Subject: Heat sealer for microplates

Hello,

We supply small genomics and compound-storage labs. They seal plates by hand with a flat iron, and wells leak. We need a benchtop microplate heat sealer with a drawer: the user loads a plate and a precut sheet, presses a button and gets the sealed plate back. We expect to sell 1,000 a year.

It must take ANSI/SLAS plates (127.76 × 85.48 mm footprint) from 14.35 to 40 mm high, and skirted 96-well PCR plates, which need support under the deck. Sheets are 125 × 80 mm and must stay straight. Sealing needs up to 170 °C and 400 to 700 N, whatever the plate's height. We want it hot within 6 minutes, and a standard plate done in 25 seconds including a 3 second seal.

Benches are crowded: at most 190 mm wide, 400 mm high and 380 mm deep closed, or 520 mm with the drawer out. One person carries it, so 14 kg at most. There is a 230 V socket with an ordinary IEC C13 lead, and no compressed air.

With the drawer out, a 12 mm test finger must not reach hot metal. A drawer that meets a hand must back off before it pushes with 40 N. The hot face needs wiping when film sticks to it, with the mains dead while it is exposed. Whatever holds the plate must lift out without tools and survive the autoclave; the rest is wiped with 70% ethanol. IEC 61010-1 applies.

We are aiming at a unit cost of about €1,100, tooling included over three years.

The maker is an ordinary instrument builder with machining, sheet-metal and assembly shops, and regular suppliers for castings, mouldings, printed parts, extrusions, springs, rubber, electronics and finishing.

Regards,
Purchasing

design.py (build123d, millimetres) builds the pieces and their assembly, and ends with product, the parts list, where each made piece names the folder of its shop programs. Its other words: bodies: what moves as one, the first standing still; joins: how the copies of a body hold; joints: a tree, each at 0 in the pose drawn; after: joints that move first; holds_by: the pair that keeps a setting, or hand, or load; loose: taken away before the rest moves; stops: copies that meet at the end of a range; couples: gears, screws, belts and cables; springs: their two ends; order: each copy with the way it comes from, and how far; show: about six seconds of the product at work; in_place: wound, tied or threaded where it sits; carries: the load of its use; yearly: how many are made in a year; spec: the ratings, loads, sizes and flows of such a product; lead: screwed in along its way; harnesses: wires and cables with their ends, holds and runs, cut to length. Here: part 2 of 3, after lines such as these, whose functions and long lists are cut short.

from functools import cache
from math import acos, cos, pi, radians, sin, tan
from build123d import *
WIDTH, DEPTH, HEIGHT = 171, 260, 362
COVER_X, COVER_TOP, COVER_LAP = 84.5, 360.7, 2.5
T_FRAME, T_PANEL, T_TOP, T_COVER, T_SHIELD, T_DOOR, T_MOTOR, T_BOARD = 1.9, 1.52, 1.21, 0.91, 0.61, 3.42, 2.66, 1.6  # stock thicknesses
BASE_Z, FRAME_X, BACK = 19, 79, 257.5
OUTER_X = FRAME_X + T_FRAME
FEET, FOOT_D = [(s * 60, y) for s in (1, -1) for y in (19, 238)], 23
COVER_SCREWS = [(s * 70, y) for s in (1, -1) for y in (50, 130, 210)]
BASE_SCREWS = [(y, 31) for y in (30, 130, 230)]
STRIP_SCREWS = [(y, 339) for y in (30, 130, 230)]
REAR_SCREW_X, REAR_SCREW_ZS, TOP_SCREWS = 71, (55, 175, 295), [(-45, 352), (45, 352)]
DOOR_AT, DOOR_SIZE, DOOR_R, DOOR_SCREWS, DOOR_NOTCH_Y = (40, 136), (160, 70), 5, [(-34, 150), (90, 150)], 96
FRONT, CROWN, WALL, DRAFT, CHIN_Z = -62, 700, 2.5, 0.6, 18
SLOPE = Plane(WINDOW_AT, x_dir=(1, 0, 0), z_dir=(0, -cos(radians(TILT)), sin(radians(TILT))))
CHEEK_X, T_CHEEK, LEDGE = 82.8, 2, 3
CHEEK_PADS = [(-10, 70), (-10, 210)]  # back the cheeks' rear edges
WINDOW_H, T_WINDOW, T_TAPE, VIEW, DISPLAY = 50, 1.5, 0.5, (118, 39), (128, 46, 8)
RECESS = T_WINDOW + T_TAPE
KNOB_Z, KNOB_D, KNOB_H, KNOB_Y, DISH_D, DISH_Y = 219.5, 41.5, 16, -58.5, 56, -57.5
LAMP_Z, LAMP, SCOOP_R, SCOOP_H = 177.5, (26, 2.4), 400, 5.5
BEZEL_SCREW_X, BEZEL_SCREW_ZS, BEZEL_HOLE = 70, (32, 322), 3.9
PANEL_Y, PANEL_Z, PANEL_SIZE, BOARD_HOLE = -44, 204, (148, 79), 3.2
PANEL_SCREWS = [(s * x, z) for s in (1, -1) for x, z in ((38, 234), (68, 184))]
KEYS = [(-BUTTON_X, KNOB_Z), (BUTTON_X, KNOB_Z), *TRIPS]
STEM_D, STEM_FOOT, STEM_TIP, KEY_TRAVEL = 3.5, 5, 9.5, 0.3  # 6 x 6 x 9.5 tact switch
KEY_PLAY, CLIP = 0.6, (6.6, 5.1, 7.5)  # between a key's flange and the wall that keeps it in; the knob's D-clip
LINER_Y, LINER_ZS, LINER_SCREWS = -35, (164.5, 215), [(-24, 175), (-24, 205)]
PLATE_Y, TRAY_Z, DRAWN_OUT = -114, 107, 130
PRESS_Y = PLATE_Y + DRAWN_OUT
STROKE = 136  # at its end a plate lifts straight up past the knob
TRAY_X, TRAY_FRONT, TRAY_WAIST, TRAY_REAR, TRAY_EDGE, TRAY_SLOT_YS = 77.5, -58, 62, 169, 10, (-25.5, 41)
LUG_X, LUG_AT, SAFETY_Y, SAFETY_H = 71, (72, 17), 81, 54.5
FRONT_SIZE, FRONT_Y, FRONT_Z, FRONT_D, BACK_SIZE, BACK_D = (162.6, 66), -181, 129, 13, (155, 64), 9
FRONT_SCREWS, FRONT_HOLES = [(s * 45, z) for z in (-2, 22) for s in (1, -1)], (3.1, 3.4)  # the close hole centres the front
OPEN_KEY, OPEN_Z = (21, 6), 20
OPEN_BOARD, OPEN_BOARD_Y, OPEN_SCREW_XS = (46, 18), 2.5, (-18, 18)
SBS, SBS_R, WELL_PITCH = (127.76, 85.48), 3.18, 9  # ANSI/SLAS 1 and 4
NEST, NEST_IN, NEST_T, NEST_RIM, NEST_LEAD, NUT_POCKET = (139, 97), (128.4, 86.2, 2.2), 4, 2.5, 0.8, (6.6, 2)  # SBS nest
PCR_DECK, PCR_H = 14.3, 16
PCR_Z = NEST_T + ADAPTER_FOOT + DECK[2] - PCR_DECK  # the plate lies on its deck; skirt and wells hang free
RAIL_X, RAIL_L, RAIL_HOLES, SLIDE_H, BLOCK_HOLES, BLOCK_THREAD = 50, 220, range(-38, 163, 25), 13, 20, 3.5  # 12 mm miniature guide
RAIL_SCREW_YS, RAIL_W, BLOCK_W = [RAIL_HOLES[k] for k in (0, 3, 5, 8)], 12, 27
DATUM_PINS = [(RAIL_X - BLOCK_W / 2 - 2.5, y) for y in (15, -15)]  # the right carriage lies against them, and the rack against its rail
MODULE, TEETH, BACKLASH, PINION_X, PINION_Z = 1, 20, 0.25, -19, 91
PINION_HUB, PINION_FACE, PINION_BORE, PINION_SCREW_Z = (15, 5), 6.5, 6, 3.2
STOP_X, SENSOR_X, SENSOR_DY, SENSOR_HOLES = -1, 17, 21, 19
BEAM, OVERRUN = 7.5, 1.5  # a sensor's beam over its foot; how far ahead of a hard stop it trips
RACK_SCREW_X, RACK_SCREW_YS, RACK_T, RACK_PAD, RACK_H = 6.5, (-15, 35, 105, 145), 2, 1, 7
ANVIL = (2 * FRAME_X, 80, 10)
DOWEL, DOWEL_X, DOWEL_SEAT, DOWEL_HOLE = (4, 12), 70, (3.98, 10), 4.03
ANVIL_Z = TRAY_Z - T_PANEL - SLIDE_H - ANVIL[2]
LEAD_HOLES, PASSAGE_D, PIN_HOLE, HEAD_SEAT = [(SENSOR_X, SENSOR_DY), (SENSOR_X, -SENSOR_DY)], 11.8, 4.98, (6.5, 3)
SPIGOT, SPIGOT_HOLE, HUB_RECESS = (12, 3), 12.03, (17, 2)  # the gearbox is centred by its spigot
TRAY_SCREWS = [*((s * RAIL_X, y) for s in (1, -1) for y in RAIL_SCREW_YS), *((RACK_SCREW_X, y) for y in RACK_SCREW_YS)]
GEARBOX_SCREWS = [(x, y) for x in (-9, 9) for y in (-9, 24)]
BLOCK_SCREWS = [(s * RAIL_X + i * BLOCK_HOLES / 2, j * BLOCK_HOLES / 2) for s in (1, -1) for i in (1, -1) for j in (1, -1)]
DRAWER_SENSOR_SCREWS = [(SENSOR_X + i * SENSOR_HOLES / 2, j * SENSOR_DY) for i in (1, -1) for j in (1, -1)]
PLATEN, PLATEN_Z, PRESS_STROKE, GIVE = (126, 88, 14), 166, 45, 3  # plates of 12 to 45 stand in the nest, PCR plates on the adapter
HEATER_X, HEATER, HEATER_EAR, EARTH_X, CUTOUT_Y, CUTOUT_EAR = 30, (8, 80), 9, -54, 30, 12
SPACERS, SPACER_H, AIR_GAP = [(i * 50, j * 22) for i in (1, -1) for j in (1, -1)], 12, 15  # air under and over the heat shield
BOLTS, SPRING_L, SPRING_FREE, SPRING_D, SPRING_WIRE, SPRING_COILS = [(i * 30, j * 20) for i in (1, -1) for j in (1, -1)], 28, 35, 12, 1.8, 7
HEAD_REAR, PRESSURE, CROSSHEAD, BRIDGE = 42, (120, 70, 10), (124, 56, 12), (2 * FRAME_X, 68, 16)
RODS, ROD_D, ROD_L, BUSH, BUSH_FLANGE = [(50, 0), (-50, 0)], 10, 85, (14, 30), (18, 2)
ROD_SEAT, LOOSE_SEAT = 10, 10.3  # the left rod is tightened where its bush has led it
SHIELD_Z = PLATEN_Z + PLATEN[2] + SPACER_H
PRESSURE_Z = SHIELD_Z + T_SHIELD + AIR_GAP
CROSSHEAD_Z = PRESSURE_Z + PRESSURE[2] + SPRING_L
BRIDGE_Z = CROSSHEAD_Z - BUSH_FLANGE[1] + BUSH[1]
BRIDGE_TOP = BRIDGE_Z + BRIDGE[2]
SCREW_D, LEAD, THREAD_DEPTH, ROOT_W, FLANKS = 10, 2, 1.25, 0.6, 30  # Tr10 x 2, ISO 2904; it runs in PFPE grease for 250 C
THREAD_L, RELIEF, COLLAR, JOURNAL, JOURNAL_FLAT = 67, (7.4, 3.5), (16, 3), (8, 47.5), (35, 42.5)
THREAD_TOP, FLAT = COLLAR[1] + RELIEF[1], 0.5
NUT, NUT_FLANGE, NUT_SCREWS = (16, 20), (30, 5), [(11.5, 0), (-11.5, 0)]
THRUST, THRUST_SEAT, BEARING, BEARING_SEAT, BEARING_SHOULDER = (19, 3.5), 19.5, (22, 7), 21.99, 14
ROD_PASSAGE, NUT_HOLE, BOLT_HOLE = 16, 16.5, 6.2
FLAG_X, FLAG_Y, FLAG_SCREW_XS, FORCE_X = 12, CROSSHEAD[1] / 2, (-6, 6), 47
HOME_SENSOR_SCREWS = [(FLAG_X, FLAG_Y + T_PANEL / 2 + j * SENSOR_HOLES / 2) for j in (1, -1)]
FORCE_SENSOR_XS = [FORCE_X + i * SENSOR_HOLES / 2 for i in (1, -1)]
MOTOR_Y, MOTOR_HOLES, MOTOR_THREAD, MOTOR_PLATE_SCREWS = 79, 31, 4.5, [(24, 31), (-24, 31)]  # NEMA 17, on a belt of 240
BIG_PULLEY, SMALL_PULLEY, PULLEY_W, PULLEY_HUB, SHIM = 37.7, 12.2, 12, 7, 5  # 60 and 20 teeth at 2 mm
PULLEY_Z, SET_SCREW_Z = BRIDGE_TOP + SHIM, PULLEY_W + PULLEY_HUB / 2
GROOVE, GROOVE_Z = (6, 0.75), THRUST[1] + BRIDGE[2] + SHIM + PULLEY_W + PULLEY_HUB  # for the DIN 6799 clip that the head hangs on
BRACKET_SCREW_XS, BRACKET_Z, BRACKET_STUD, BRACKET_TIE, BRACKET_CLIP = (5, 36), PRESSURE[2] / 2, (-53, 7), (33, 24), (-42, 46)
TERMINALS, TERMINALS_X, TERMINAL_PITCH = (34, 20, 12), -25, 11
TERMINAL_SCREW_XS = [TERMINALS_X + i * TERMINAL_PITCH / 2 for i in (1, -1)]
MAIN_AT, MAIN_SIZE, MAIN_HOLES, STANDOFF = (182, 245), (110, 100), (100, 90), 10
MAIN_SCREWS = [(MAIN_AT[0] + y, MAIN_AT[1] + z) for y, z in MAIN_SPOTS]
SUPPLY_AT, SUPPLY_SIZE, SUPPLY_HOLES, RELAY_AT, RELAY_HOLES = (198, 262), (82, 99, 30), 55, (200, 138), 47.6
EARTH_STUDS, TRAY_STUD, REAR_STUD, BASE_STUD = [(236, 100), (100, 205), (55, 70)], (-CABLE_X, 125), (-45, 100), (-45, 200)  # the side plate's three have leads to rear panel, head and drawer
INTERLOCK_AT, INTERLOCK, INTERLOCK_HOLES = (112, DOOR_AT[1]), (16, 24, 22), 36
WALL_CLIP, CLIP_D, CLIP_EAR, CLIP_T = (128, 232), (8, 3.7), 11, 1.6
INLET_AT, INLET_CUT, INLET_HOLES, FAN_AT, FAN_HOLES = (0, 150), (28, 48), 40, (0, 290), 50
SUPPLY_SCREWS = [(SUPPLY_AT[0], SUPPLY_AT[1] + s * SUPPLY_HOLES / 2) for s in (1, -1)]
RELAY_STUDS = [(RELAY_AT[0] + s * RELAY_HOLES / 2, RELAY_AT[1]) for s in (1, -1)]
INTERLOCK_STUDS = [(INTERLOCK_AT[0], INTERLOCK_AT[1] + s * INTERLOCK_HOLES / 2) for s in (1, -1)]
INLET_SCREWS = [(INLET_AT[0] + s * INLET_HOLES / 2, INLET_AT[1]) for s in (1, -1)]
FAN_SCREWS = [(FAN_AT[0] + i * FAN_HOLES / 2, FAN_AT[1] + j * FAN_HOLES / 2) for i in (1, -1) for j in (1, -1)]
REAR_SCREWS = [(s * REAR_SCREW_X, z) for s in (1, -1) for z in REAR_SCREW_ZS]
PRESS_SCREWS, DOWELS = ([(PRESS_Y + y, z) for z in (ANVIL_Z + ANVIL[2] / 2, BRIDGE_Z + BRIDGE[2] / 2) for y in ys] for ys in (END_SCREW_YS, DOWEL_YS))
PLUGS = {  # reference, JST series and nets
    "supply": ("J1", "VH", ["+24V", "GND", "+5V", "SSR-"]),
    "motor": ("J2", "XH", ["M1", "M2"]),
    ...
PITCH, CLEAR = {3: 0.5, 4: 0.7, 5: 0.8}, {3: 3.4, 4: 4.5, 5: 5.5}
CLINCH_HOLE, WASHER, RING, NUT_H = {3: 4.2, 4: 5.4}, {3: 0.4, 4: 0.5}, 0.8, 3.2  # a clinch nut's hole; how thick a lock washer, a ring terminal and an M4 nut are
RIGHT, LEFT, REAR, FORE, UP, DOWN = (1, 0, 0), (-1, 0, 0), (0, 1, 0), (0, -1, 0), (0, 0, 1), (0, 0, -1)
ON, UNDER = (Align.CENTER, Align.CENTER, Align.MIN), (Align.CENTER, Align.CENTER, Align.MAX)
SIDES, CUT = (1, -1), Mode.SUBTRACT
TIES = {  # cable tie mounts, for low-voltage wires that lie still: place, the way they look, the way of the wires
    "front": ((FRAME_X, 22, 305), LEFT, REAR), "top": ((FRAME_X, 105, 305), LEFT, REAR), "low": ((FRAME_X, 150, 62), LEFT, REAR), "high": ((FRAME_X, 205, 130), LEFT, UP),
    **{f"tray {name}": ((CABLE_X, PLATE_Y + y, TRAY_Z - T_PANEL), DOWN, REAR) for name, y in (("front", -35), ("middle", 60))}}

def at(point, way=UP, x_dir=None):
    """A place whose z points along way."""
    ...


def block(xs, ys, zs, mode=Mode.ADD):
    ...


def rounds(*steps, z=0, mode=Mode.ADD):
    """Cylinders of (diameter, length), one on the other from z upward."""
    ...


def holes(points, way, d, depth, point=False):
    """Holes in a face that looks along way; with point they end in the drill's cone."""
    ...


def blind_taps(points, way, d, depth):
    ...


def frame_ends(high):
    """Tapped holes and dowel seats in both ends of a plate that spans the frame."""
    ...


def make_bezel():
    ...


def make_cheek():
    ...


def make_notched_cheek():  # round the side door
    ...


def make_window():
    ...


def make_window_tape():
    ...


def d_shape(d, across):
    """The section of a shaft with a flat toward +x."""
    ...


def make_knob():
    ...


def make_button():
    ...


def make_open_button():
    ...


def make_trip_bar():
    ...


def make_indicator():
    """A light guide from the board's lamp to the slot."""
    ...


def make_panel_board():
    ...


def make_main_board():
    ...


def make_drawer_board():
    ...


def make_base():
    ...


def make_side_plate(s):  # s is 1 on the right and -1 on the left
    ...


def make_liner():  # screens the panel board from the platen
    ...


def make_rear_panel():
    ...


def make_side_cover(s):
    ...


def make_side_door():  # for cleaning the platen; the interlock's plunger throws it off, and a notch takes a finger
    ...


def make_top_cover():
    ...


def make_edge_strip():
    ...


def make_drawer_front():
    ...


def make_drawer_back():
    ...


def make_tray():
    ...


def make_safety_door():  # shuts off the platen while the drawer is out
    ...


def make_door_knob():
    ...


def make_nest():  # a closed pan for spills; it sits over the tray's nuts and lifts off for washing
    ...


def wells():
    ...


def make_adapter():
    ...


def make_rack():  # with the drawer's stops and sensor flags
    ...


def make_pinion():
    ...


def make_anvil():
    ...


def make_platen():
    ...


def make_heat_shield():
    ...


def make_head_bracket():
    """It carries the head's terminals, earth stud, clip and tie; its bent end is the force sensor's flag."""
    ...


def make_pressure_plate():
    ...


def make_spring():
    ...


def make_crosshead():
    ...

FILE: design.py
def make_flag():
    """Its blade trips the home sensor."""
    with BuildPart() as flag:
        with BuildSketch(Plane.XZ):
            RectangleRounded(22, CROSSHEAD[2], 1)
            Rectangle(6, BRIDGE_Z - BEAM + OVERRUN - CROSSHEAD_Z - CROSSHEAD[2] / 2, align=(Align.CENTER, Align.MIN))
        extrude(amount=T_PANEL, dir=REAR)
        holes([(x, 0, 0) for x in FLAG_SCREW_XS], FORE, CLEAR[3], T_PANEL)
    return flag.part


def make_bridge():
    wide, deep, high = BRIDGE
    with BuildPart() as bridge:
        block((-wide / 2, wide / 2), (HEAD_REAR - deep, HEAD_REAR), (0, high))
        holes([(0, 0, high)], UP, BEARING_SHOULDER, high)
        holes([(0, 0, high)], UP, BEARING_SEAT, BEARING[1])
        holes([(0, 0, 0)], DOWN, THRUST_SEAT, THRUST[1])
        for (x, y), d in zip(RODS, (ROD_D, LOOSE_SEAT)):
            holes([(x, y, 0)], DOWN, d, ROD_SEAT)
        holes([(x, y, 0) for x, y in RODS], DOWN, CLEAR[5], high)
        blind_taps([(x, y, 0) for x, y in HOME_SENSOR_SCREWS], DOWN, 3, 7)
        blind_taps([(x, y, high) for x, y in MOTOR_PLATE_SCREWS], UP, 4, 9)
        frame_ends(high)
    return bridge.part


def make_motor_plate():
    with BuildPart() as plate:
        with BuildSketch():
            with Locations((0, MOTOR_Y - 17)):
                RectangleRounded(62, 82, 4)
            with Locations((0, MOTOR_Y)):
                Circle(11.25, mode=CUT)
                with GridLocations(MOTOR_HOLES, MOTOR_HOLES, 2, 2):
                    Circle(CLEAR[3] / 2, mode=CUT)
            with Locations(*MOTOR_PLATE_SCREWS):  # to tension the belt
                SlotCenterToCenter(4, CLEAR[4], rotation=90, mode=CUT)
        extrude(amount=T_MOTOR)
    return plate.part


def thread_groove(root, crest, width, start, turns):
    """Cuts the trapezoidal thread from z = start upward; width: of the groove at its root."""
    open_r = crest + (0.1 if crest > root else -0.1)
    mouth = width + 2 * abs(open_r - root) * tan(radians(FLANKS / 2))
    with BuildPart(mode=Mode.PRIVATE) as turn:
        with BuildSketch(Plane.XZ):
            Polygon((root, -width / 2), (open_r, -mouth / 2), (open_r, mouth / 2), (root, width / 2), align=None)
        sweep(path=Edge.make_helix(LEAD, LEAD, root), is_frenet=True)
    for k in range(-1, turns + 1):
        add(Pos(0, 0, start + k * LEAD) * turn.part, mode=CUT)


def make_lead_screw():
    """z = 0 is the shoulder that bears on the thrust bearing."""
    tip = -THREAD_TOP - THREAD_L
    with BuildPart() as screw:
        rounds((SCREW_D, THREAD_L), RELIEF, COLLAR, JOURNAL, z=tip)
        rims = screw.edges().filter_by(GeomType.CIRCLE).sort_by(Axis.Z)
        chamfer(rims[0], 1.3)
        chamfer(rims[-1], 0.5)
        block((JOURNAL[0] / 2 - FLAT, JOURNAL[0]), (-5, 5), JOURNAL_FLAT, CUT)
        rounds((JOURNAL[0], GROOVE[1]), z=GROOVE_Z, mode=CUT)
        rounds(GROOVE, z=GROOVE_Z)
        thread_groove(SCREW_D / 2 - THREAD_DEPTH, SCREW_D / 2, ROOT_W, tip, THREAD_L // LEAD)
    return screw.part


# ---- Bought parts

@cache
def turned(*steps, z=0, bore=0):
    with BuildPart() as part:
        rounds(*steps, z=z)
        if bore:
            rounds((bore, sum(length for _, length in steps)), z=z, mode=CUT)
    return part.part


@cache
def make_screw(name):
    kind, size = name.split()
    d, length = map(float, size.lstrip("M").split("x"))
    with BuildPart() as screw:
        rounds((d, length), z=-length)
        if kind == "ISO4762":
            rounds((1.5 * d + 1, d))
        elif kind != "ISO4026":
            rounds((1.9 * d, (0.55 if kind == "ISO7380" else 0.83) * d))
            chamfer(screw.edges().sort_by(Axis.Z)[-1], 0.4 * d)
    return screw.part


@cache
def make_nut(d, lock=False):
    with BuildPart() as nut:
        with BuildSketch():
            RegularPolygon(0.75 * d + 0.5, 6, major_radius=False)
        extrude(amount=0.8 * d)
        if lock:
            rounds((1.4 * d + 1, d + 1))
        rounds((d, d + 1), mode=CUT)
    return nut.part


def make_knob_clip():
    with BuildPart() as clip:
        for size, mode in ((CLIP[:2], Mode.ADD), ((5.92, 4.42), CUT)):
            with BuildSketch():
                d_shape(*size)
            extrude(amount=CLIP[2], mode=mode)
    return clip.part


def make_warning_label():
    with BuildPart() as label:
        with BuildSketch(Plane.YZ):
            RectangleRounded(70, 30, 2)
        extrude(amount=-0.2)
    return label.part


def make_foot():
    with BuildPart() as foot:
        rounds((FOOT_D, BASE_Z), (4, 6))
        fillet(foot.edges().sort_by(Axis.Z)[0], 2)
    return foot.part


def make_shaft(d, length, flat, across):
    with BuildPart() as shaft:
        rounds((d, length + 3), z=-3)
        block((across - d / 2, d), (-d, d), (flat, length), CUT)
    return shaft.part


def make_encoder():
    with BuildPart() as encoder:
        Box(12, 12, 6.5, align=ON)
        rounds((7, 11.5))
        rounds((6.05, 10), z=3.5, mode=CUT)
    return encoder.part


def make_switch():
    with BuildPart() as switch:
        Box(6, 6, 3.5, align=ON)
        rounds((STEM_D + 0.1, 3), z=1.5 - KEY_TRAVEL, mode=CUT)
    return switch.part


def make_display():
    with BuildPart() as display:
        Box(*DISPLAY, align=UNDER)
        block((-47, -37), (5, 10), (-DISPLAY[2] - 6, -DISPLAY[2]))
    return display.part


def make_rail():
    with BuildPart() as rail:
        block((-RAIL_W / 2, RAIL_W / 2), (TRAY_REAR - RAIL_L, TRAY_REAR), (-8, 0))
        for s in SIDES:
            block((s * 5, s * 6), (TRAY_REAR - RAIL_L, TRAY_REAR), (-6.5, -4.5), CUT)
        holes([(0, y, -8) for y in RAIL_HOLES], DOWN, 6, 4.5)
        holes([(0, y, -8) for y in RAIL_HOLES], DOWN, 3.5, 8)
    return rail.part


def make_carriage():
    with BuildPart() as carriage:
        Box(BLOCK_W, 45.4, 10, align=ON)
        block((-6.03, 6.03), (-23, 23), (4.6, 10), CUT)
        for s in SIDES:
            block((s * 5.03, s * 7), (-22.7, 22.7), (6.53, 8.47))
        holes([(x - RAIL_X, y, 0) for x, y in BLOCK_SCREWS[:4]], DOWN, 3, BLOCK_THREAD)
    return carriage.part


def make_gear_motor():
    with BuildPart() as motor:
        block((-16, 16), (-15, 31), (-25, 0))
        with Locations(at((0, 31, -12.5), REAR)):
            Cylinder(12.2, 31, align=ON)
        rounds(SPIGOT)
        holes([(0, 0, SPIGOT[1])], UP, 6.05, SPIGOT[1] + 3)
        holes([(x, y, 0) for x, y in GEARBOX_SCREWS], UP, 3, 8)
    return motor.part


def make_stepper():
    with BuildPart() as stepper:
        Box(42.3, 42.3, 48, align=UNDER)
        chamfer(stepper.edges().filter_by(Axis.Z), 4)
        rounds((22, 2))
        holes([(0, 0, 2)], UP, 5.05, 5)
        holes([(i * MOTOR_HOLES / 2, j * MOTOR_HOLES / 2, 0) for i in SIDES for j in SIDES], UP, 3, MOTOR_THREAD)
    return stepper.part


def make_pulley(d, bore):
    with BuildPart() as pulley:
        rounds((d + 4, 1), (d, PULLEY_W - 2), (d + 4, 1), (bore + 10, PULLEY_HUB))
        rounds((bore, PULLEY_W + PULLEY_HUB), mode=CUT)
        holes([(bore / 2 + 5, 0, SET_SCREW_Z)], RIGHT, 3, bore / 2 + 5)
    return pulley.part


def make_belt():
    with BuildPart() as belt:
        for grow, mode in ((0.8, Mode.ADD), (0, CUT)):
            big, small = BIG_PULLEY / 2 + grow, SMALL_PULLEY / 2 + grow
            a = acos((big - small) / MOTOR_Y)
            with BuildSketch():
                Circle(big)
                with Locations((0, MOTOR_Y)):
                    Circle(small)
                Polygon(*((s * r * sin(a), y + r * cos(a)) for s, r, y in ((1, big, 0), (1, small, MOTOR_Y), (-1, small, MOTOR_Y), (-1, big, 0))), align=None)
            extrude(amount=9, mode=mode)
    return belt.part


def make_lead_nut():
    bore, length = SCREW_D - LEAD, NUT[1] + NUT_FLANGE[1]
    with BuildPart() as nut:
        rounds(NUT, NUT_FLANGE, z=-NUT[1])
        holes([(0, 0, NUT_FLANGE[1])], UP, bore, length)
        holes([(x, y, NUT_FLANGE[1]) for x, y in NUT_SCREWS], UP, CLEAR[3], NUT_FLANGE[1])
        thread_groove(bore / 2 + THREAD_DEPTH, bore / 2, ROOT_W + 0.15, -NUT[1], length // LEAD + 1)
    return nut.part


def make_bush():
    with BuildPart() as bush:
        rounds(BUSH_FLANGE, (BUSH[0] + 0.04, BUSH[1] - BUSH_FLANGE[1]))
        rounds((ROD_D + 0.04, BUSH[1]), mode=CUT)  # sized with a mandrel after pressing
    return bush.part


def make_e_clip():
    with BuildPart() as clip:
        rounds((2 * GROOVE[0], 0.7))
        rounds((GROOVE[0], 0.7), mode=CUT)
        block((0, GROOVE[0]), (-2.6, 2.6), (0, 0.7), CUT)
    return clip.part


def make_rod():
    with BuildPart() as rod:
        rounds((ROD_D - 0.01, ROD_L))
        holes([(0, 0, 0)], DOWN, 5, 12)
        holes([(0, 0, ROD_L)], UP, 5, 12)
    return rod.part


def make_fork_sensor():
    with BuildPart() as sensor:
        Box(24.5, 6.3, 3, align=ON)
        Box(12, 6.3, 10, align=ON)
        block((-1.55, 1.55), (-4, 4), (3, 10), CUT)
        holes([(s * SENSOR_HOLES / 2, 0, 3) for s in SIDES], UP, 3.3, 3)
    return sensor.part


def make_heater():
    with BuildPart() as heater:
        rounds((HEATER[0] - 0.02, HEATER[1] + 3), z=-HEATER[1])
        block((-5, HEATER_EAR + 4), (-5, 5), (0, 1))
        holes([(HEATER_EAR, 0, 1)], UP, CLEAR[3], 1)
    return heater.part


def make_cutout():
    with BuildPart() as cutout:
        rounds((16, 10))
        block((-CUTOUT_EAR - 3.5, CUTOUT_EAR + 3.5), (-4, 4), (0, 0.5))
        block((-8, 8), (0, 10), (4, 10))
        holes([(s * CUTOUT_EAR, 0, 0.5) for s in SIDES], UP, CLEAR[3], 0.5)
    return cutout.part


def make_terminal_block():
    with BuildPart() as terminals:
        Box(*TERMINALS, align=ON)
        holes([(x - TERMINALS_X, 0, TERMINALS[2]) for x in TERMINAL_SCREW_XS], UP, CLEAR[3], TERMINALS[2])
    return terminals.part


def make_cable_clip():
    with BuildPart() as clip:
        with BuildSketch(Plane.YZ):
            Rectangle(CLIP_EAR + 5, CLIP_T, align=(Align.MAX, Align.MIN))
            with Locations((0, CLIP_D[0] / 2)):
                Circle(CLIP_D[0] / 2)
                Circle(CLIP_D[1] / 2, mode=CUT)
        extrude(amount=5, both=True)
        holes([(0, -CLIP_EAR, CLIP_T)], UP, CLEAR[4], CLIP_T)
    return clip.part


def make_interlock():
    with BuildPart() as switch:
        Box(*INTERLOCK, align=ON)
        Box(INTERLOCK[0], INTERLOCK_HOLES + 10, 3, align=ON)
        rounds((5, T_FRAME), z=-T_FRAME)
        holes([(0, s * INTERLOCK_HOLES / 2, 3) for s in SIDES], UP, CLEAR[4], 3)
    return switch.part


def make_supply():
    wide, long, high = SUPPLY_SIZE
    with BuildPart() as supply:
        Box(wide, long, high, align=ON)
        block((-wide / 2, wide / 2), (long / 2 - 12, long / 2), (20, high), CUT)
        holes([(0, s * SUPPLY_HOLES / 2, 0) for s in SIDES], DOWN, 3, 5)
    return supply.part


def make_relay():
    with BuildPart() as relay:
        Box(58, 45, 23, align=ON)
        for s in SIDES:
            block((s * (RELAY_HOLES / 2 - 6), s * 29), (-6, 6), (3, 23), CUT)
            holes([(s * RELAY_HOLES / 2, 0, 3)], UP, CLEAR[4], 3)
    return relay.part


def make_inlet():  # IEC 60320 C14
    with BuildPart() as inlet:
        Box(INLET_HOLES + 8, INLET_CUT[1] + 8, 2, align=ON)
        Box(INLET_CUT[0] - 1, INLET_CUT[1] - 1, 20, align=UNDER)
        block((-12, 12), (-4, 12.5), (-14, 2), CUT)
        for x, y, tip in ((-7, 6, -2), (7, 6, -2), (0, 2, 1)):
            block((x - 1, x + 1), (y - 2, y + 2), (-14, tip))
        block((-9, 9), (-22, -9), (-5, 2), CUT)
        holes([(s * INLET_HOLES / 2, 0, 2) for s in SIDES], UP, CLEAR[3], 2)
    return inlet.part


def make_rocker():
    with BuildPart() as rocker:
        with BuildSketch(Plane.YZ):
            Polygon((-5, -1), (5, -1), (5, 4.5), (0, 3), (-5, 2.5), align=None)
        extrude(amount=8.8, both=True)
        Cylinder(1, 18, rotation=(0, 90, 0))
    return rocker.part


def make_fan():
    with BuildPart() as fan:
        with BuildSketch():
            RectangleRounded(60, 60, 4)
            Circle(28.5, mode=CUT)
            Circle(13)
            Rectangle(58, 3)
            Rectangle(3, 58)
            with GridLocations(FAN_HOLES, FAN_HOLES, 2, 2):
                Circle(CLEAR[3] / 2, mode=CUT)
        extrude(amount=15)
    return fan.part


def make_tie_mount():
    with BuildPart() as mount:
        Box(10, 10, 1, align=ON)
        Box(6, 5, 3, align=ON)
        block((-1.8, 1.8), (-3, 3), (1, 2.2), CUT)
    return mount.part


def make_pcr_plate():  # SBS plate with empty wells
    with BuildPart() as well:
        Cone(1.3, 3.1, 12.5, align=UNDER)
        rounds((6.6, PCR_H - PCR_DECK))
    with BuildPart() as plate:
        for size, high, mode in ((SBS, 2.41, Mode.ADD), ((122.5, 80.5), PCR_DECK + 1, Mode.ADD), ((120.5, 78.5), PCR_DECK, CUT)):
            with BuildSketch():
                RectangleRounded(*size, 2)
            extrude(amount=high, mode=mode)
        for j in SIDES:
            block((-65, 65), (j * 27, j * 35), (9, 13), CUT)
        with Locations(*((x, y, PCR_DECK) for x, y in wells())):
            add(well.part)
        with Locations(*((x, y, PCR_H) for x, y in wells())):
            Cone(0.9, 2.8, 13.7, align=UNDER, mode=CUT)
    return plate.part


SCREWS = {  # all those of the two drives go in with thread-locking compound, which the joins name for some only
    "Base screw": "ISO7380 M4x6", "Frame screw": "ISO7380 M4x10", "Strip screw": "ISO7380 M3x6", "Liner screw": "ISO7380 M3x6", "Cover screw": "ISO7380 M3x6",
    "Rear screw": "ISO7380 M3x6", "Top screw": "ISO7380 M3x6", "Door screw": "ISO7380 M3x8", "Bezel screw": "TAPPING 3.5x13", "Panel screw": "TAPPING 2.9x9.5",
    "Front screw": "TAPPING 2.9x13", "Drawer board screw": "TAPPING 2.9x9.5", "Rail screw": "ISO4762 M3x6", "Rack screw": "ISO7380 M3x6",
    "Carriage screw": "ISO4762 M3x10", "Gearbox screw": "ISO7380 M3x16", "Sensor screw": "ISO7380 M3x8", "Platen screw": "ISO4762 M4x45", "Heater screw": "ISO7380 M3x6",
    "Cut-out screw": "ISO7380 M3x6", "Earth screw": "ISO7380 M4x8", "Nut screw": "ISO4762 M3x12", "Flag screw": "ISO7380 M3x6", "Rod screw": "ISO4762 M5x16",
    "Stop screw": "ISO7380 M5x10", "Motor plate screw": "ISO7380 M4x10", "Stepper screw": "ISO7380 M3x6", "Set screw": "ISO4026 M3x5", "Pinion screw": "ISO4026 M3x5", "Board screw": "ISO7380 M3x6",
    "Supply screw": "ISO7380 M3x6", "Inlet screw": "ISO7380 M3x6", "Fan screw": "ISO7380 M3x22", "Ear screw": "ISO7380 M4x6", "Bracket screw": "ISO7380 M3x8", "Terminal screw": "ISO7380 M3x20"}


def screws(name, points, way, lift=0):
    """Screws whose heads lie lift over points and look along way."""
    return [at(p, way) * Pos(0, 0, lift) * make_screw(SCREWS[name]) for p in points]


def washers(d, points, way):
    return [at(p, way) * turned((2 * d, WASHER[d]), bore=1.07 * d) for p in points]


def clinch_nuts(d, points, way):
    return [at(p, way) * turned((CLINCH_HOLE[d], 0.9), ({3: 6.3, 4: 7.9}[d], d / 2), z=-0.9, bore=d) for p in points]


def inside_both_sides(d, x, spots):
    return [nut for s in SIDES for nut in clinch_nuts(d, [(s * x, y, z) for y, z in spots], (-s, 0, 0))]


def from_both_sides(name, spots):
    return [screw for s in SIDES for screw in screws(name, [(s * OUTER_X, y, z) for y, z in spots], (s, 0, 0))]


def on_tray(x=0, y=0, z=0):
    return x, PLATE_Y + y, TRAY_Z + z


def on_press(x=0, y=0, z=0):
    return x, PRESS_Y + y, z


def on_bracket(x, z, lift=0):
    return on_press(x, HEAD_REAR + T_PANEL + lift, PRESSURE_Z + z)


ANVIL_TOP, PRESSURE_TOP, CROSSHEAD_TOP = ANVIL_Z + ANVIL[2], PRESSURE_Z + PRESSURE[2], CROSSHEAD_Z + CROSSHEAD[2]
PLATEN_REAR, HEATER_Z, ROD_Z = PLATEN[1] / 2, PLATEN_Z + PLATEN[2] / 2, BRIDGE_Z + ROD_SEAT - ROD_L
OPEN_AT = (0, FRONT_Y + OPEN_BOARD_Y, FRONT_Z + OPEN_Z)
SWITCHES = [*(at((x, PANEL_Y, z), FORE) for x, z in KEYS), at(OPEN_AT, FORE)]
MAIN_X, ROCKER_AT = OUTER_X - STANDOFF, (INLET_AT[0], BACK + T_PANEL, INLET_AT[1] + 15.5)
EARTHS = [  # place, way, sheet, and what lies under the first nut: the inlet's own ring on the rear panel, the platen's on the head
    *(((-FRAME_X, y, z), RIGHT, T_FRAME, WASHER[4]) for y, z in EARTH_STUDS),
    (on_tray(*TRAY_STUD), UP, T_PANEL, WASHER[4]), ((REAR_STUD[0], BACK, REAR_STUD[1]), FORE, T_PANEL, WASHER[4] + RING),
    ((*BASE_STUD, BASE_Z + T_FRAME), UP, T_FRAME, WASHER[4]), (on_bracket(*BRACKET_STUD), REAR, T_PANEL, WASHER[4] + RING)]
CLIPS = [(at((-FRAME_X, *WALL_CLIP), RIGHT, UP), T_FRAME), (at(on_bracket(*BRACKET_CLIP), REAR, UP), T_PANEL)]  # place and sheet
DOOR_SEATS, BRACKET_SEATS = [(-OUTER_X - T_DOOR, y, z) for y, z in DOOR_SCREWS], [on_bracket(x, BRACKET_Z) for x in BRACKET_SCREW_XS]
EAR_SEAT, CROSSHEAD_MID = on_tray(2 * T_PANEL - LUG_X, *LUG_AT), CROSSHEAD_Z + CROSSHEAD[2] / 2
COVER_SEATS, REAR_SEATS = [(x, y, BASE_Z - T_COVER) for x, y in COVER_SCREWS], [(x, BACK + T_PANEL, z) for x, z in REAR_SCREWS]
TOP_SEATS, EARTH_SEAT = [(x, BACK + T_PANEL + T_TOP, z) for x, z in TOP_SCREWS], on_press(EARTH_X, PLATEN_REAR, HEATER_Z)
HEATER_SEATS = [on_press(s * (HEATER_X + HEATER_EAR), PLATEN_REAR + 1, HEATER_Z) for s in SIDES]
CUTOUT_SEATS, PLATEN_SEATS = [on_press(s * CUTOUT_EAR, CUTOUT_Y, PLATEN_Z + PLATEN[2] + 0.5) for s in SIDES], [on_press(x, y, PRESSURE_TOP + 1) for x, y in SPACERS]

if __name__ == "__main__":
    strip, bush, button = make_edge_strip(), make_bush(), make_button()
    sensor, heater, spring, rod, rail, carriage, switch, foot = make_fork_sensor(), make_heater(), make_spring(), make_rod(), make_rail(), make_carriage(), make_switch(), make_foot()
    assembly = Compound(children=[
        Pos(0, 0, BASE_Z) * make_base(),  # Base-1
        *inside_both_sides(4, FRAME_X - T_FRAME, BASE_SCREWS),  # Base nut
        *clinch_nuts(3, [(x, y, BASE_Z + T_FRAME) for x, y in COVER_SCREWS], UP),  # Cover nut
        *clinch_nuts(4, [(x, y, BASE_Z + T_FRAME) for x, y in FEET], UP),  # Foot nut
        *[Pos(x, y, 0) * foot for x, y in FEET],  # Foot
        Pos(FRAME_X, 0, 0) * make_side_plate(1),  # Right side plate-1
        Pos(-FRAME_X, 0, 0) * make_side_plate(-1),  # Left side plate-1
        *clinch_nuts(3, [(x, BACK - T_FRAME, z) for x, z in REAR_SCREWS], FORE),  # Rear nut
        *clinch_nuts(3, [(-FRAME_X, y, z) for y, z in DOOR_SCREWS], RIGHT),  # Door nut
        *from_both_sides("Base screw", BASE_SCREWS),  # Base screw
        *from_both_sides("Frame screw", PRESS_SCREWS),  # Frame screw
        *[at((s * DOWEL_X, y, z), (s, 0, 0)) * turned(DOWEL) for s in SIDES for y, z in DOWELS],  # Dowel
        Pos(0, LINER_Y, 0) * make_liner(),  # Liner-1
        *inside_both_sides(3, FRAME_X - T_PANEL, LINER_SCREWS),  # Liner nut
        *from_both_sides("Liner screw", LINER_SCREWS),  # Liner screw
        *[at((s * FRAME_X, DEPTH / 2, HEIGHT), UP, (s, 0, 0)) * strip for s in SIDES],  # Edge strip
        *from_both_sides("Strip screw", STRIP_SCREWS),  # Strip screw
        Pos(0, BACK, 0) * make_rear_panel(),  # Rear panel-1
        *clinch_nuts(3, [(x, BACK, z) for x, z in TOP_SCREWS + INLET_SCREWS], FORE),  # Rear panel nut
        *washers(3, REAR_SEATS, REAR),  # Rear washer
        *screws("Rear screw", REAR_SEATS, REAR, WASHER[3]),  # Rear screw
        Pos(COVER_X, 0, 0) * make_side_cover(1),  # Right cover-1
        Pos(-COVER_X, 0, 0) * make_side_cover(-1),  # Left cover-1
        *washers(3, COVER_SEATS, DOWN),  # Cover washer
        *screws("Cover screw", COVER_SEATS, DOWN, WASHER[3]),  # Cover screw
        Pos(0, 0, COVER_TOP) * make_top_cover(),  # Top cover-1
        *washers(3, TOP_SEATS, REAR),  # Top washer
        *screws("Top screw", TOP_SEATS, REAR, WASHER[3]),  # Top screw
        Pos(-OUTER_X, 0, 0) * make_side_door(),  # Side door-1
        *washers(3, DOOR_SEATS, LEFT),  # Door washer
        *screws("Door screw", DOOR_SEATS, LEFT, WASHER[3]),  # Door screw
        Pos(-OUTER_X - T_DOOR, *DOOR_AT) * make_warning_label(),  # Warning label-1

        Location() * make_bezel(),  # Bezel-1
        *screws("Bezel screw", [(s * BEZEL_SCREW_X, T_FRAME, z) for s in SIDES for z in BEZEL_SCREW_ZS], REAR),  # Bezel screw
        Pos(CHEEK_X, 0, 0) * make_cheek(),  # Cheek-1
        Pos(-CHEEK_X - T_CHEEK, 0, 0) * make_notched_cheek(),  # Notched cheek-1
        *[at((s * OUTER_X, y, z), (-s, 0, 0)) * turned((6.4, 1.9), z=-1.9) for s in SIDES for y, z in CHEEK_PADS],  # Cheek pad
        SLOPE.offset(-RECESS).location * Pos(0, -0.3) * make_window_tape(),  # Window tape-1
        SLOPE.offset(-T_WINDOW).location * Pos(0, -0.3) * make_window(),  # Window-1
        SLOPE.offset(-WALL - RECESS).location * Pos(0, -0.5) * make_display(),  # Display-1
        Pos(0, 0, LAMP_Z) * make_indicator(),  # Indicator-1
        at((0, PANEL_Y + T_BOARD, PANEL_Z), FORE) * make_panel_board(),  # Panel board-1
        *screws("Panel screw", [(x, PANEL_Y + T_BOARD, z) for x, z in PANEL_SCREWS], REAR),  # Panel screw
        at((0, PANEL_Y, KNOB_Z), FORE) * make_encoder(),  # Encoder-1
        at((0, PANEL_Y - 6.5, KNOB_Z), FORE) * make_shaft(6, 15, PANEL_Y - 6.5 - KNOB_Y, 4.5),  # Encoder shaft-1
        at((0, KNOB_Y, KNOB_Z), FORE) * make_knob(),  # Knob-1
        at((0, KNOB_Y, KNOB_Z), FORE) * make_knob_clip(),  # Knob clip-1
        *[place * switch for place in SWITCHES],  # Switch
        *[place * turned((STEM_D, STEM_TIP - 1.5), z=1.5) for place in SWITCHES],  # Switch stem
        *[place * Pos(0, 0, STEM_FOOT) * button for place in SWITCHES[:2]],  # Button
        Location() * make_trip_bar(),  # Trip bar-1

        Pos(on_press(z=ANVIL_Z)) * make_anvil(),  # Anvil-1
        Pos(on_press(STOP_X, 0, ANVIL_Z)) * turned((5, 18)),  # Stop pin-1
        *[Pos(on_press(x, y, ANVIL_Z)) * turned((5, 12)) for x, y in DATUM_PINS],  # Datum pin
        Pos(on_press(PINION_X, 0, ANVIL_Z)) * make_gear_motor(),  # Gear motor-1
        at(on_press(PINION_X, 0, ANVIL_Z), UP, LEFT) * make_shaft(PINION_BORE, 18.5, 5.5, 5.5),  # Gear motor shaft-1
        *screws("Gearbox screw", [on_press(PINION_X + x, y, ANVIL_TOP) for x, y in GEARBOX_SCREWS], UP),  # Gearbox screw
        at(on_press(PINION_X, 0, PINION_Z), UP, LEFT) * make_pinion(),  # Pinion-1
        *screws("Pinion screw", [on_press(PINION_X - PINION_HUB[0] / 2, 0, PINION_Z + PINION_SCREW_Z)], LEFT),  # Pinion screw
        *[Pos(on_press(s * RAIL_X, 0, ANVIL_TOP)) * carriage for s in SIDES],  # Carriage
        *screws("Carriage screw", [on_press(x, y, ANVIL_Z + HEAD_SEAT[1]) for x, y in BLOCK_SCREWS], DOWN),  # Carriage screw
        *[Pos(on_press(SENSOR_X, j * SENSOR_DY, ANVIL_TOP)) * sensor for j in SIDES],  # Drawer sensor
        *screws("Sensor screw", [on_press(x, y, ANVIL_TOP + 3) for x, y in DRAWER_SENSOR_SCREWS], UP),  # Sensor screw
        Pos(on_tray()) * make_tray(),  # Tray-1
        *clinch_nuts(3, [on_tray(x, y) for x, y in TRAY_SCREWS], UP),  # Tray nut
        *[Pos(on_tray(s * RAIL_X, 0, -T_PANEL)) * rail for s in SIDES],  # Rail
        *screws("Rail screw", [on_tray(s * RAIL_X, y, -T_PANEL - 3.5) for s in SIDES for y in RAIL_SCREW_YS], DOWN),  # Rail screw
        Pos(on_tray(z=-T_PANEL)) * make_rack(),  # Rack-1
        *screws("Rack screw", [on_tray(RACK_SCREW_X, y, -T_PANEL - RACK_T) for y in RACK_SCREW_YS], DOWN, RACK_PAD),  # Rack screw
        Pos(on_tray()) * make_nest(),  # Nest-1
        Pos(on_tray(z=NEST_T)) * make_adapter(),  # Adapter-1
        Pos(on_tray(z=PCR_Z)) * make_pcr_plate(),  # PCR plate-1
        Pos(on_tray(y=SAFETY_Y)) * make_safety_door(),  # Safety door-1
        at(on_tray(LUG_X - 2 * T_PANEL, *LUG_AT), LEFT) * make_door_knob(),  # Door knob-1
        *washers(4, [EAR_SEAT], RIGHT),  # Ear washer
        *screws("Ear screw", [EAR_SEAT], RIGHT, WASHER[4]),  # Ear screw
        *[nut for s in SIDES for nut in clinch_nuts(4, [on_tray(s * LUG_X, *LUG_AT)], (s, 0, 0))],  # Ear nut
        Pos(0, FRONT_Y, FRONT_Z) * make_drawer_back(),  # Drawer back-1
        Pos(0, FRONT_Y, FRONT_Z) * make_drawer_front(),  # Drawer front-1
        *screws("Front screw", [(x, FRONT_Y + BACK_D + T_PANEL * (z < 0), FRONT_Z + z) for x, z in FRONT_SCREWS], REAR),  # Front screw
        SWITCHES[-1] * Pos(0, 0, -T_BOARD) * make_drawer_board(),  # Drawer board-1
        *screws("Drawer board screw", [(x, OPEN_AT[1] + T_BOARD, OPEN_AT[2]) for x in OPEN_SCREW_XS], REAR),  # Drawer board screw
        SWITCHES[-1] * Pos(0, 0, STEM_FOOT) * make_open_button(),  # Open button-1

        Pos(on_press(z=PLATEN_Z)) * make_platen(),  # Platen-1
        *[at(on_press(s * HEATER_X, PLATEN_REAR, HEATER_Z), REAR, (s, 0, 0)) * heater for s in SIDES],  # Heater
        *washers(3, HEATER_SEATS, REAR),  # Heater washer
        *screws("Heater screw", HEATER_SEATS, REAR, WASHER[3]),  # Heater screw
        at(on_press(0, PLATEN_REAR, HEATER_Z), REAR) * turned((4, 10), (7, 5), z=-10),  # Temperature probe-1
        *washers(4, [EARTH_SEAT], REAR),  # Earth screw washer
        *screws("Earth screw", [EARTH_SEAT], REAR, WASHER[4] + RING),  # Earth screw
        Pos(on_press(0, CUTOUT_Y, PLATEN_Z + PLATEN[2])) * make_cutout(),  # Cut-out-1
        *washers(3, CUTOUT_SEATS, UP),  # Cut-out washer
        *screws("Cut-out screw", CUTOUT_SEATS, UP, WASHER[3]),  # Cut-out screw
        *[Pos(on_press(x, y, SHIELD_Z - SPACER_H)) * turned((10, SPACER_H), bore=4.3) for x, y in SPACERS],  # Ceramic spacer
        Pos(on_press(z=SHIELD_Z)) * make_heat_shield(),  # Heat shield-1
        *[Pos(on_press(x, y, PRESSURE_Z - AIR_GAP)) * turned((7, AIR_GAP), bore=4.3) for x, y in SPACERS],  # Shield spacer
        Pos(on_press(z=PRESSURE_Z)) * make_pressure_plate(),  # Pressure plate-1
        *[Pos(on_press(x, y, PRESSURE_TOP)) * turned((9, 1), bore=4.3) for x, y in SPACERS],  # Ceramic washer
        *[Pos(p) * turned((9, WASHER[4]), bore=4.3) for p in PLATEN_SEATS],  # Wave washer
        *screws("Platen screw", PLATEN_SEATS, UP, WASHER[4]),  # Platen screw
        Pos(on_press(0, HEAD_REAR, PRESSURE_Z)) * make_head_bracket(),  # Head bracket-1
        *washers(3, BRACKET_SEATS, REAR),  # Bracket washer
        *screws("Bracket screw", BRACKET_SEATS, REAR, WASHER[3]),  # Bracket screw
        at(on_bracket(TERMINALS_X, BRACKET_Z), REAR) * make_terminal_block(),  # Terminal block-1
        *screws("Terminal screw", [on_bracket(x, BRACKET_Z) for x in TERMINAL_SCREW_XS], REAR, TERMINALS[2]),  # Terminal screw
        at(on_press(FORCE_X, FLAG_Y, CROSSHEAD_MID), REAR) * sensor,  # Force sensor-1
        *screws("Sensor screw", [on_press(x, FLAG_Y + 3, CROSSHEAD_MID) for x in FORCE_SENSOR_XS], REAR),  # Sensor screw
        *[Pos(on_press(x, y, PRESSURE_TOP)) * spring for x, y in BOLTS],  # Spring
        *[Pos(on_press(x, y, PRESSURE_TOP)) * turned((8, SPRING_L - GIVE), bore=BOLT_HOLE) for x, y in BOLTS],  # Stop sleeve
        *[Pos(on_press(x, y, PRESSURE_TOP)) * turned((5, 9.5), (5.98, SPRING_L + CROSSHEAD[2]), (10, 4.5), z=-9.5) for x, y in BOLTS],  # Shoulder bolt
        Pos(on_press(z=CROSSHEAD_Z)) * make_crosshead(),  # Crosshead-1
        *[Pos(on_press(x, y, BRIDGE_Z - BUSH[1])) * bush for x, y in RODS],  # Bush
        Pos(on_press(z=CROSSHEAD_TOP)) * make_lead_nut(),  # Lead nut-1
        *screws("Nut screw", [on_press(x, y, CROSSHEAD_TOP + NUT_FLANGE[1]) for x, y in NUT_SCREWS], UP),  # Nut screw
        Pos(on_press(FLAG_X, FLAG_Y, CROSSHEAD_MID)) * make_flag(),  # Flag-1
        *screws("Flag screw", [on_press(FLAG_X + x, FLAG_Y + T_PANEL, CROSSHEAD_MID) for x in FLAG_SCREW_XS], REAR),  # Flag screw
        Pos(on_press(z=BRIDGE_Z)) * make_bridge(),  # Bridge-1
        at(on_press(FLAG_X, FLAG_Y + T_PANEL / 2, BRIDGE_Z), DOWN, REAR) * sensor,  # Home sensor-1
        *screws("Sensor screw", [on_press(x, y, BRIDGE_Z - 3) for x, y in HOME_SENSOR_SCREWS], DOWN),  # Sensor screw
        *[Pos(on_press(x, y, ROD_Z)) * rod for x, y in RODS],  # Guide rod

        *screws("Rod screw", [on_press(x, y, BRIDGE_TOP) for x, y in RODS], UP),  # Rod screw
        *[Pos(on_press(x, y, ROD_Z - 1)) * turned((14, 1), bore=5.3) for x, y in RODS],  # Stop washer
        *screws("Stop screw", [on_press(x, y, ROD_Z - 1) for x, y in RODS], DOWN),  # Stop screw
        Pos(on_press(z=BRIDGE_Z - THRUST[1])) * make_lead_screw(),  # Lead screw-1
        Pos(on_press(z=BRIDGE_Z - THRUST[1])) * turned((THRUST[0] - 0.2, THRUST[1]), bore=JOURNAL[0]),  # Thrust shaft washer-1
        Pos(on_press(z=BRIDGE_Z)) * turned(THRUST, bore=JOURNAL[0] + 0.2),  # Thrust housing washer-1
        Pos(on_press(z=BRIDGE_TOP - BEARING[1])) * turned(BEARING, bore=12.6),  # Bearing outer ring-1
        Pos(on_press(z=BRIDGE_TOP - BEARING[1])) * turned((12.5, BEARING[1]), bore=JOURNAL[0]),  # Bearing inner ring-1
        Pos(on_press(z=BRIDGE_TOP)) * turned((12, SHIM), bore=JOURNAL[0] + 0.1),  # Shim-1
        Pos(on_press(z=PULLEY_Z)) * make_pulley(BIG_PULLEY, JOURNAL[0]),  # Screw pulley-1
        Pos(on_press(z=PULLEY_Z + PULLEY_W + PULLEY_HUB)) * make_e_clip(),  # Screw clip-1
        Pos(on_press(z=BRIDGE_TOP)) * make_motor_plate(),  # Motor plate-1
        *screws("Motor plate screw", [on_press(x, y, BRIDGE_TOP + T_MOTOR) for x, y in MOTOR_PLATE_SCREWS], UP),  # Motor plate screw
        Pos(on_press(0, MOTOR_Y, BRIDGE_TOP)) * make_stepper(),  # Stepper-1
        Pos(on_press(0, MOTOR_Y, BRIDGE_TOP)) * make_shaft(5, 24, 3, 4.5),  # Stepper shaft-1
        *screws("Stepper screw", [on_press(i * MOTOR_HOLES / 2, MOTOR_Y + j * MOTOR_HOLES / 2, BRIDGE_TOP + T_MOTOR) for i in SIDES for j in SIDES], UP),  # Stepper screw
        Pos(on_press(0, MOTOR_Y, PULLEY_Z)) * make_pulley(SMALL_PULLEY, 5),  # Motor pulley-1
        *screws("Set screw", [on_press(x, y, PULLEY_Z + SET_SCREW_Z) for x, y in ((8.5, 0), (7, MOTOR_Y))], RIGHT),  # Set screw
        Pos(on_press(z=PULLEY_Z + 1.5)) * make_belt(),  # Belt-1

        *[at((OUTER_X, y, z), LEFT) * turned((CLINCH_HOLE[3], STANDOFF), bore=3) for y, z in MAIN_SCREWS],  # Standoff
        at((MAIN_X, *MAIN_AT), LEFT, FORE) * make_main_board(),  # Main board-1
        *screws("Board screw", [(MAIN_X - T_BOARD, y, z) for y, z in MAIN_SCREWS], LEFT),  # Board screw
        at((-FRAME_X, *SUPPLY_AT), RIGHT, FORE) * make_supply(),  # Power supply-1
        *screws("Supply screw", [(-OUTER_X, y, z) for y, z in SUPPLY_SCREWS], LEFT),  # Supply screw
        at((-FRAME_X, *RELAY_AT), RIGHT) * make_relay(),  # Relay-1
        *[at((-OUTER_X, y, z), RIGHT) * turned((4, 12)) for y, z in RELAY_STUDS],  # Relay stud
        *[at((3 - FRAME_X, y, z), RIGHT) * make_nut(4, lock=True) for y, z in RELAY_STUDS],  # Relay nut
        at((-FRAME_X, *INTERLOCK_AT), RIGHT) * make_interlock(),  # Door switch-1
        *[at((-OUTER_X, y, z), RIGHT) * turned((4, 12)) for y, z in INTERLOCK_STUDS],  # Switch stud
        *[at((3 - FRAME_X, y, z), RIGHT) * make_nut(4, lock=True) for y, z in INTERLOCK_STUDS],  # Switch nut
        *[place * make_cable_clip() for place, _ in CLIPS],  # Cable clip
        *[place * Pos(0, -CLIP_EAR, -t) * turned((4, 12)) for place, t in CLIPS],  # Clip stud
        *[place * Pos(0, -CLIP_EAR, CLIP_T) * make_nut(4, lock=True) for place, _ in CLIPS],  # Clip nut
        *[at(p, way) * Pos(0, 0, -t) * turned((4, 15)) for p, way, t, _ in EARTHS],  # Earth stud
        *[washers(4, [p], way)[0] for p, way, *_ in EARTHS],  # Earth washer
        *[at(p, way) * Pos(0, 0, under) * make_nut(4) for p, way, _, under in EARTHS],  # Earth nut
        *[at(p, way) * Pos(0, 0, under + NUT_H + RING) * make_nut(4, lock=True) for p, way, _, under in EARTHS],  # Earth lock nut
        at((INLET_AT[0], BACK + T_PANEL, INLET_AT[1]), REAR) * make_inlet(),  # Mains inlet-1
        at(ROCKER_AT, REAR) * make_rocker(),  # Mains rocker-1
        *screws("Inlet screw", [(x, BACK + T_PANEL + 2, z) for x, z in INLET_SCREWS], REAR),  # Inlet screw
        at((FAN_AT[0], BACK, FAN_AT[1]), FORE) * make_fan(),  # Fan-1
        *screws("Fan screw", [(x, BACK + T_PANEL, z) for x, z in FAN_SCREWS], REAR),  # Fan screw
        *[at((x, BACK - 15, z), FORE) * make_nut(3, lock=True) for x, z in FAN_SCREWS],  # Fan nut
        *[at(*place) * make_tie_mount() for place in TIES.values()],  # Tie mount
    ])


def made(material, finish, *names, **more):
    return {name: {"folder": name.lower().replace(" ", "_"), "material": material, "finish": finish, **more} for name in names}


def bought(what, material, finish, *names, **more):
    return {name: {"bought": what, "material": material, "finish": finish, **more} for name in names}


def n(name, last, first=1):
    """The names of a row of copies."""
    return [f"{name}-{k}" for k in range(first, last + 1)]


def put(copies, way=None, travel=30):
    return {"put": [copies] if isinstance(copies, str) else copies, **({"from": way, "travel": travel} if way else {})}


def put_both_sides(name, each):
    return put(n(name, each), RIGHT), put(n(name, 2 * each, each + 1), LEFT)


def thread(d, start, end, male=False):
    return {"male": male, "d": d, "pitch": PITCH[d], "from": start, "to": end}


def key(name, place, **more):
    return {"name": name, "type": "slide", "on": "frame", "moves": name, "at": place, "axis": REAR, "range": [0, KEY_TRAVEL], **more}


def act(name, joint, grip, place, by, curve):
    return {"act": name, "joint": joint, "from": curve[0][0], "to": curve[-1][0], "grip": grip, "at": place, "hold": "Base-1", "by": by, "curve": curve, "source": "worked"}


def key_press(joint, cap, place):
    return act("key press", joint, cap, place, ["bought switch dome"], [[0, 0.5], [0.15, 2.5], [0.25, 1.3], [KEY_TRAVEL, 2.5]])


def tie(name, d):
    """A hold on a tie mount, for a bundle of diameter d."""
    place, way, along = TIES[name]
    return {name: {"tie": f"Tie mount-{list(TIES).index(name) + 1}", "at": tuple(Vector(place) + Vector(way) * (3 + d / 2)), "along": along}}


def slot_tie(name, sheet, place, way, along, d):
    """A hold by a tie through a sheet's two slots."""
    return {name: {"tie": sheet, "at": tuple(Vector(place) + Vector(way) * d / 2), "along": along}}


def clip_hold(name, k):
    return {name: {"by": f"Cable clip-{k}", "at": tuple((CLIPS[k - 1][0] * Pos(0, 0, CLIP_D[0] / 2)).position), "along": UP}}


def end(on, by, place, out, row=RIGHT, **more):
    return {"on": on, "by": by, "at": place, "out": out, "row": row, **more}


def earth_ring(k, out, first=False):
    """A ring terminal between a stud's two nuts, or under the first."""
    place, way, _, under = EARTHS[k - 1]
    return end(f"Earth stud-{k}", "ring M4", tuple(Vector(place) + Vector(way) * (WASHER[4] if first else under + NUT_H)), out, way)


def harness(name, after, size, amps, ends, runs, holds=None, board="Main board-1", plugs=None):
    """The wires of a board's plugs, dealt out in the order of their pins; ends: name to (pins, end)."""
    plugs = {f"{plug} plug": PLUGS[plug] for plug in plugs} if plugs else {"plug": PLUGS[name]}
    near = [(net, f"{plug}.{k + 1}") for plug, (_, _, nets) in plugs.items() for k, net in enumerate(nets)]
    far = [f"{unit}.{k + 1}" for unit, (count, _) in ends.items() for k in range(count)]
    wires = [[*start, pin, f"{size} {colour}", amps] for start, pin, colour in zip(near, far, COLOURS)]
    ends = {**{plug: {"board": board, "ref": ref, **KEYED.get(plug, {})} for plug, (ref, *_) in plugs.items()}, **{unit: end for unit, (_, end) in ends.items()}}
    return {"name": name.title(), "after": after, "ends": ends, "holds": holds or {}, "runs": runs, "wires": wires}


WHITE, GREY, BLACK, BRIGHT = "#e9e9e7 paint", "#d9d8d3 plastic", "#1c1d1f paint", "aluminium"
DRAWER_RATIO, BELT_RATIO = pi * MODULE * TEETH / 360, 3
DRAWER_ENDS, STEPPER_RATIO = (DRAWN_OUT - STROKE, DRAWN_OUT), BELT_RATIO * 360 / LEAD
PINION_OPEN, PINION_SHUT = (y / DRAWER_RATIO for y in DRAWER_ENDS)
TOUCH = PLATEN_Z - TRAY_Z - PCR_Z - PCR_H  # the platen meets the plate
HEAD = ["Platen-1", *n("Heater", 2), *n("Heater screw", 2), "Temperature probe-1", "Earth screw-1", "Cut-out-1", *n("Cut-out screw", 2), *n("Ceramic spacer", 4), "Heat shield-1",
        "Pressure plate-1", *n("Platen screw", 4), *n("Shield spacer", 4), *n("Shoulder bolt", 4), *n("Ceramic washer", 4), *n("Wave washer", 4),
        "Head bracket-1", *n("Bracket washer", 2), *n("Bracket screw", 2), "Terminal block-1", *n("Terminal screw", 2), "Cable clip-2", "Clip stud-2", "Clip nut-2",
        "Earth stud-7", "Earth washer-7", "Earth nut-7", "Earth lock nut-7",
        *n("Heater washer", 2), *n("Cut-out washer", 2), "Earth screw washer-1", *n("Stop sleeve", 4)]  # the sleeves only stand on the pressure plate, round their bolts
CLINCHED = {  # what is pressed into each sheet
    "Base-1": [*n("Base nut", 6), *n("Cover nut", 6), *n("Foot nut", 4), "Earth stud-6"], "Liner-1": n("Liner nut", 4), "Rear panel-1": [*n("Rear panel nut", 4), "Earth stud-5"],
    "Right side plate-1": [*n("Rear nut", 3), *n("Standoff", 4)], "Left side plate-1": [*n("Rear nut", 6, 4), *n("Door nut", 2), *n("Relay stud", 2), *n("Earth stud", 3), *n("Switch stud", 2), "Clip stud-1"],
    "Tray-1": [*n("Tray nut", 12), *n("Ear nut", 2), "Earth stud-4"], "Head bracket-1": ["Earth stud-7", "Clip stud-2"]}
HANDED = list(zip(SIDES, ("right", "left"), (1, 2)))
KEYED = {"out plug": {"keyed": "red plug and socket"}, "shut plug": {"keyed": "white plug and socket"}}
COLOURS = "red black white yellow green orange violet grey brown blue".split()
TERMINAL_Z, RELAY_X, SENSOR_REAR = SUPPLY_AT[1] - SUPPLY_SIZE[1] / 2, 23 - FRAME_X, FLAG_Y + T_PANEL / 2 + 12.25
LIVE, NEUTRAL, EARTH, INLET_TABS = "AWG20 PTFE brown", "AWG20 PTFE blue", "AWG18 PTFE green-yellow", BACK + T_PANEL - 20
FLOOR, INTERLOCK_TABS = BASE_Z + T_FRAME, (INTERLOCK[2] / 2 - FRAME_X, INTERLOCK_AT[0] + INTERLOCK[0] / 2)
HARNESSES = [
    harness("display", "Panel screw-4", "AWG26", 0.06, {"display": (4, end("Display-1", "JST PH 4", tuple(SLOPE.from_local_coords((-42, 7, -WALL - RECESS - DISPLAY[2] - 6))), tuple(-SLOPE.z_dir)))},
            [["plug", 80, "display"]], board="Panel board-1"),
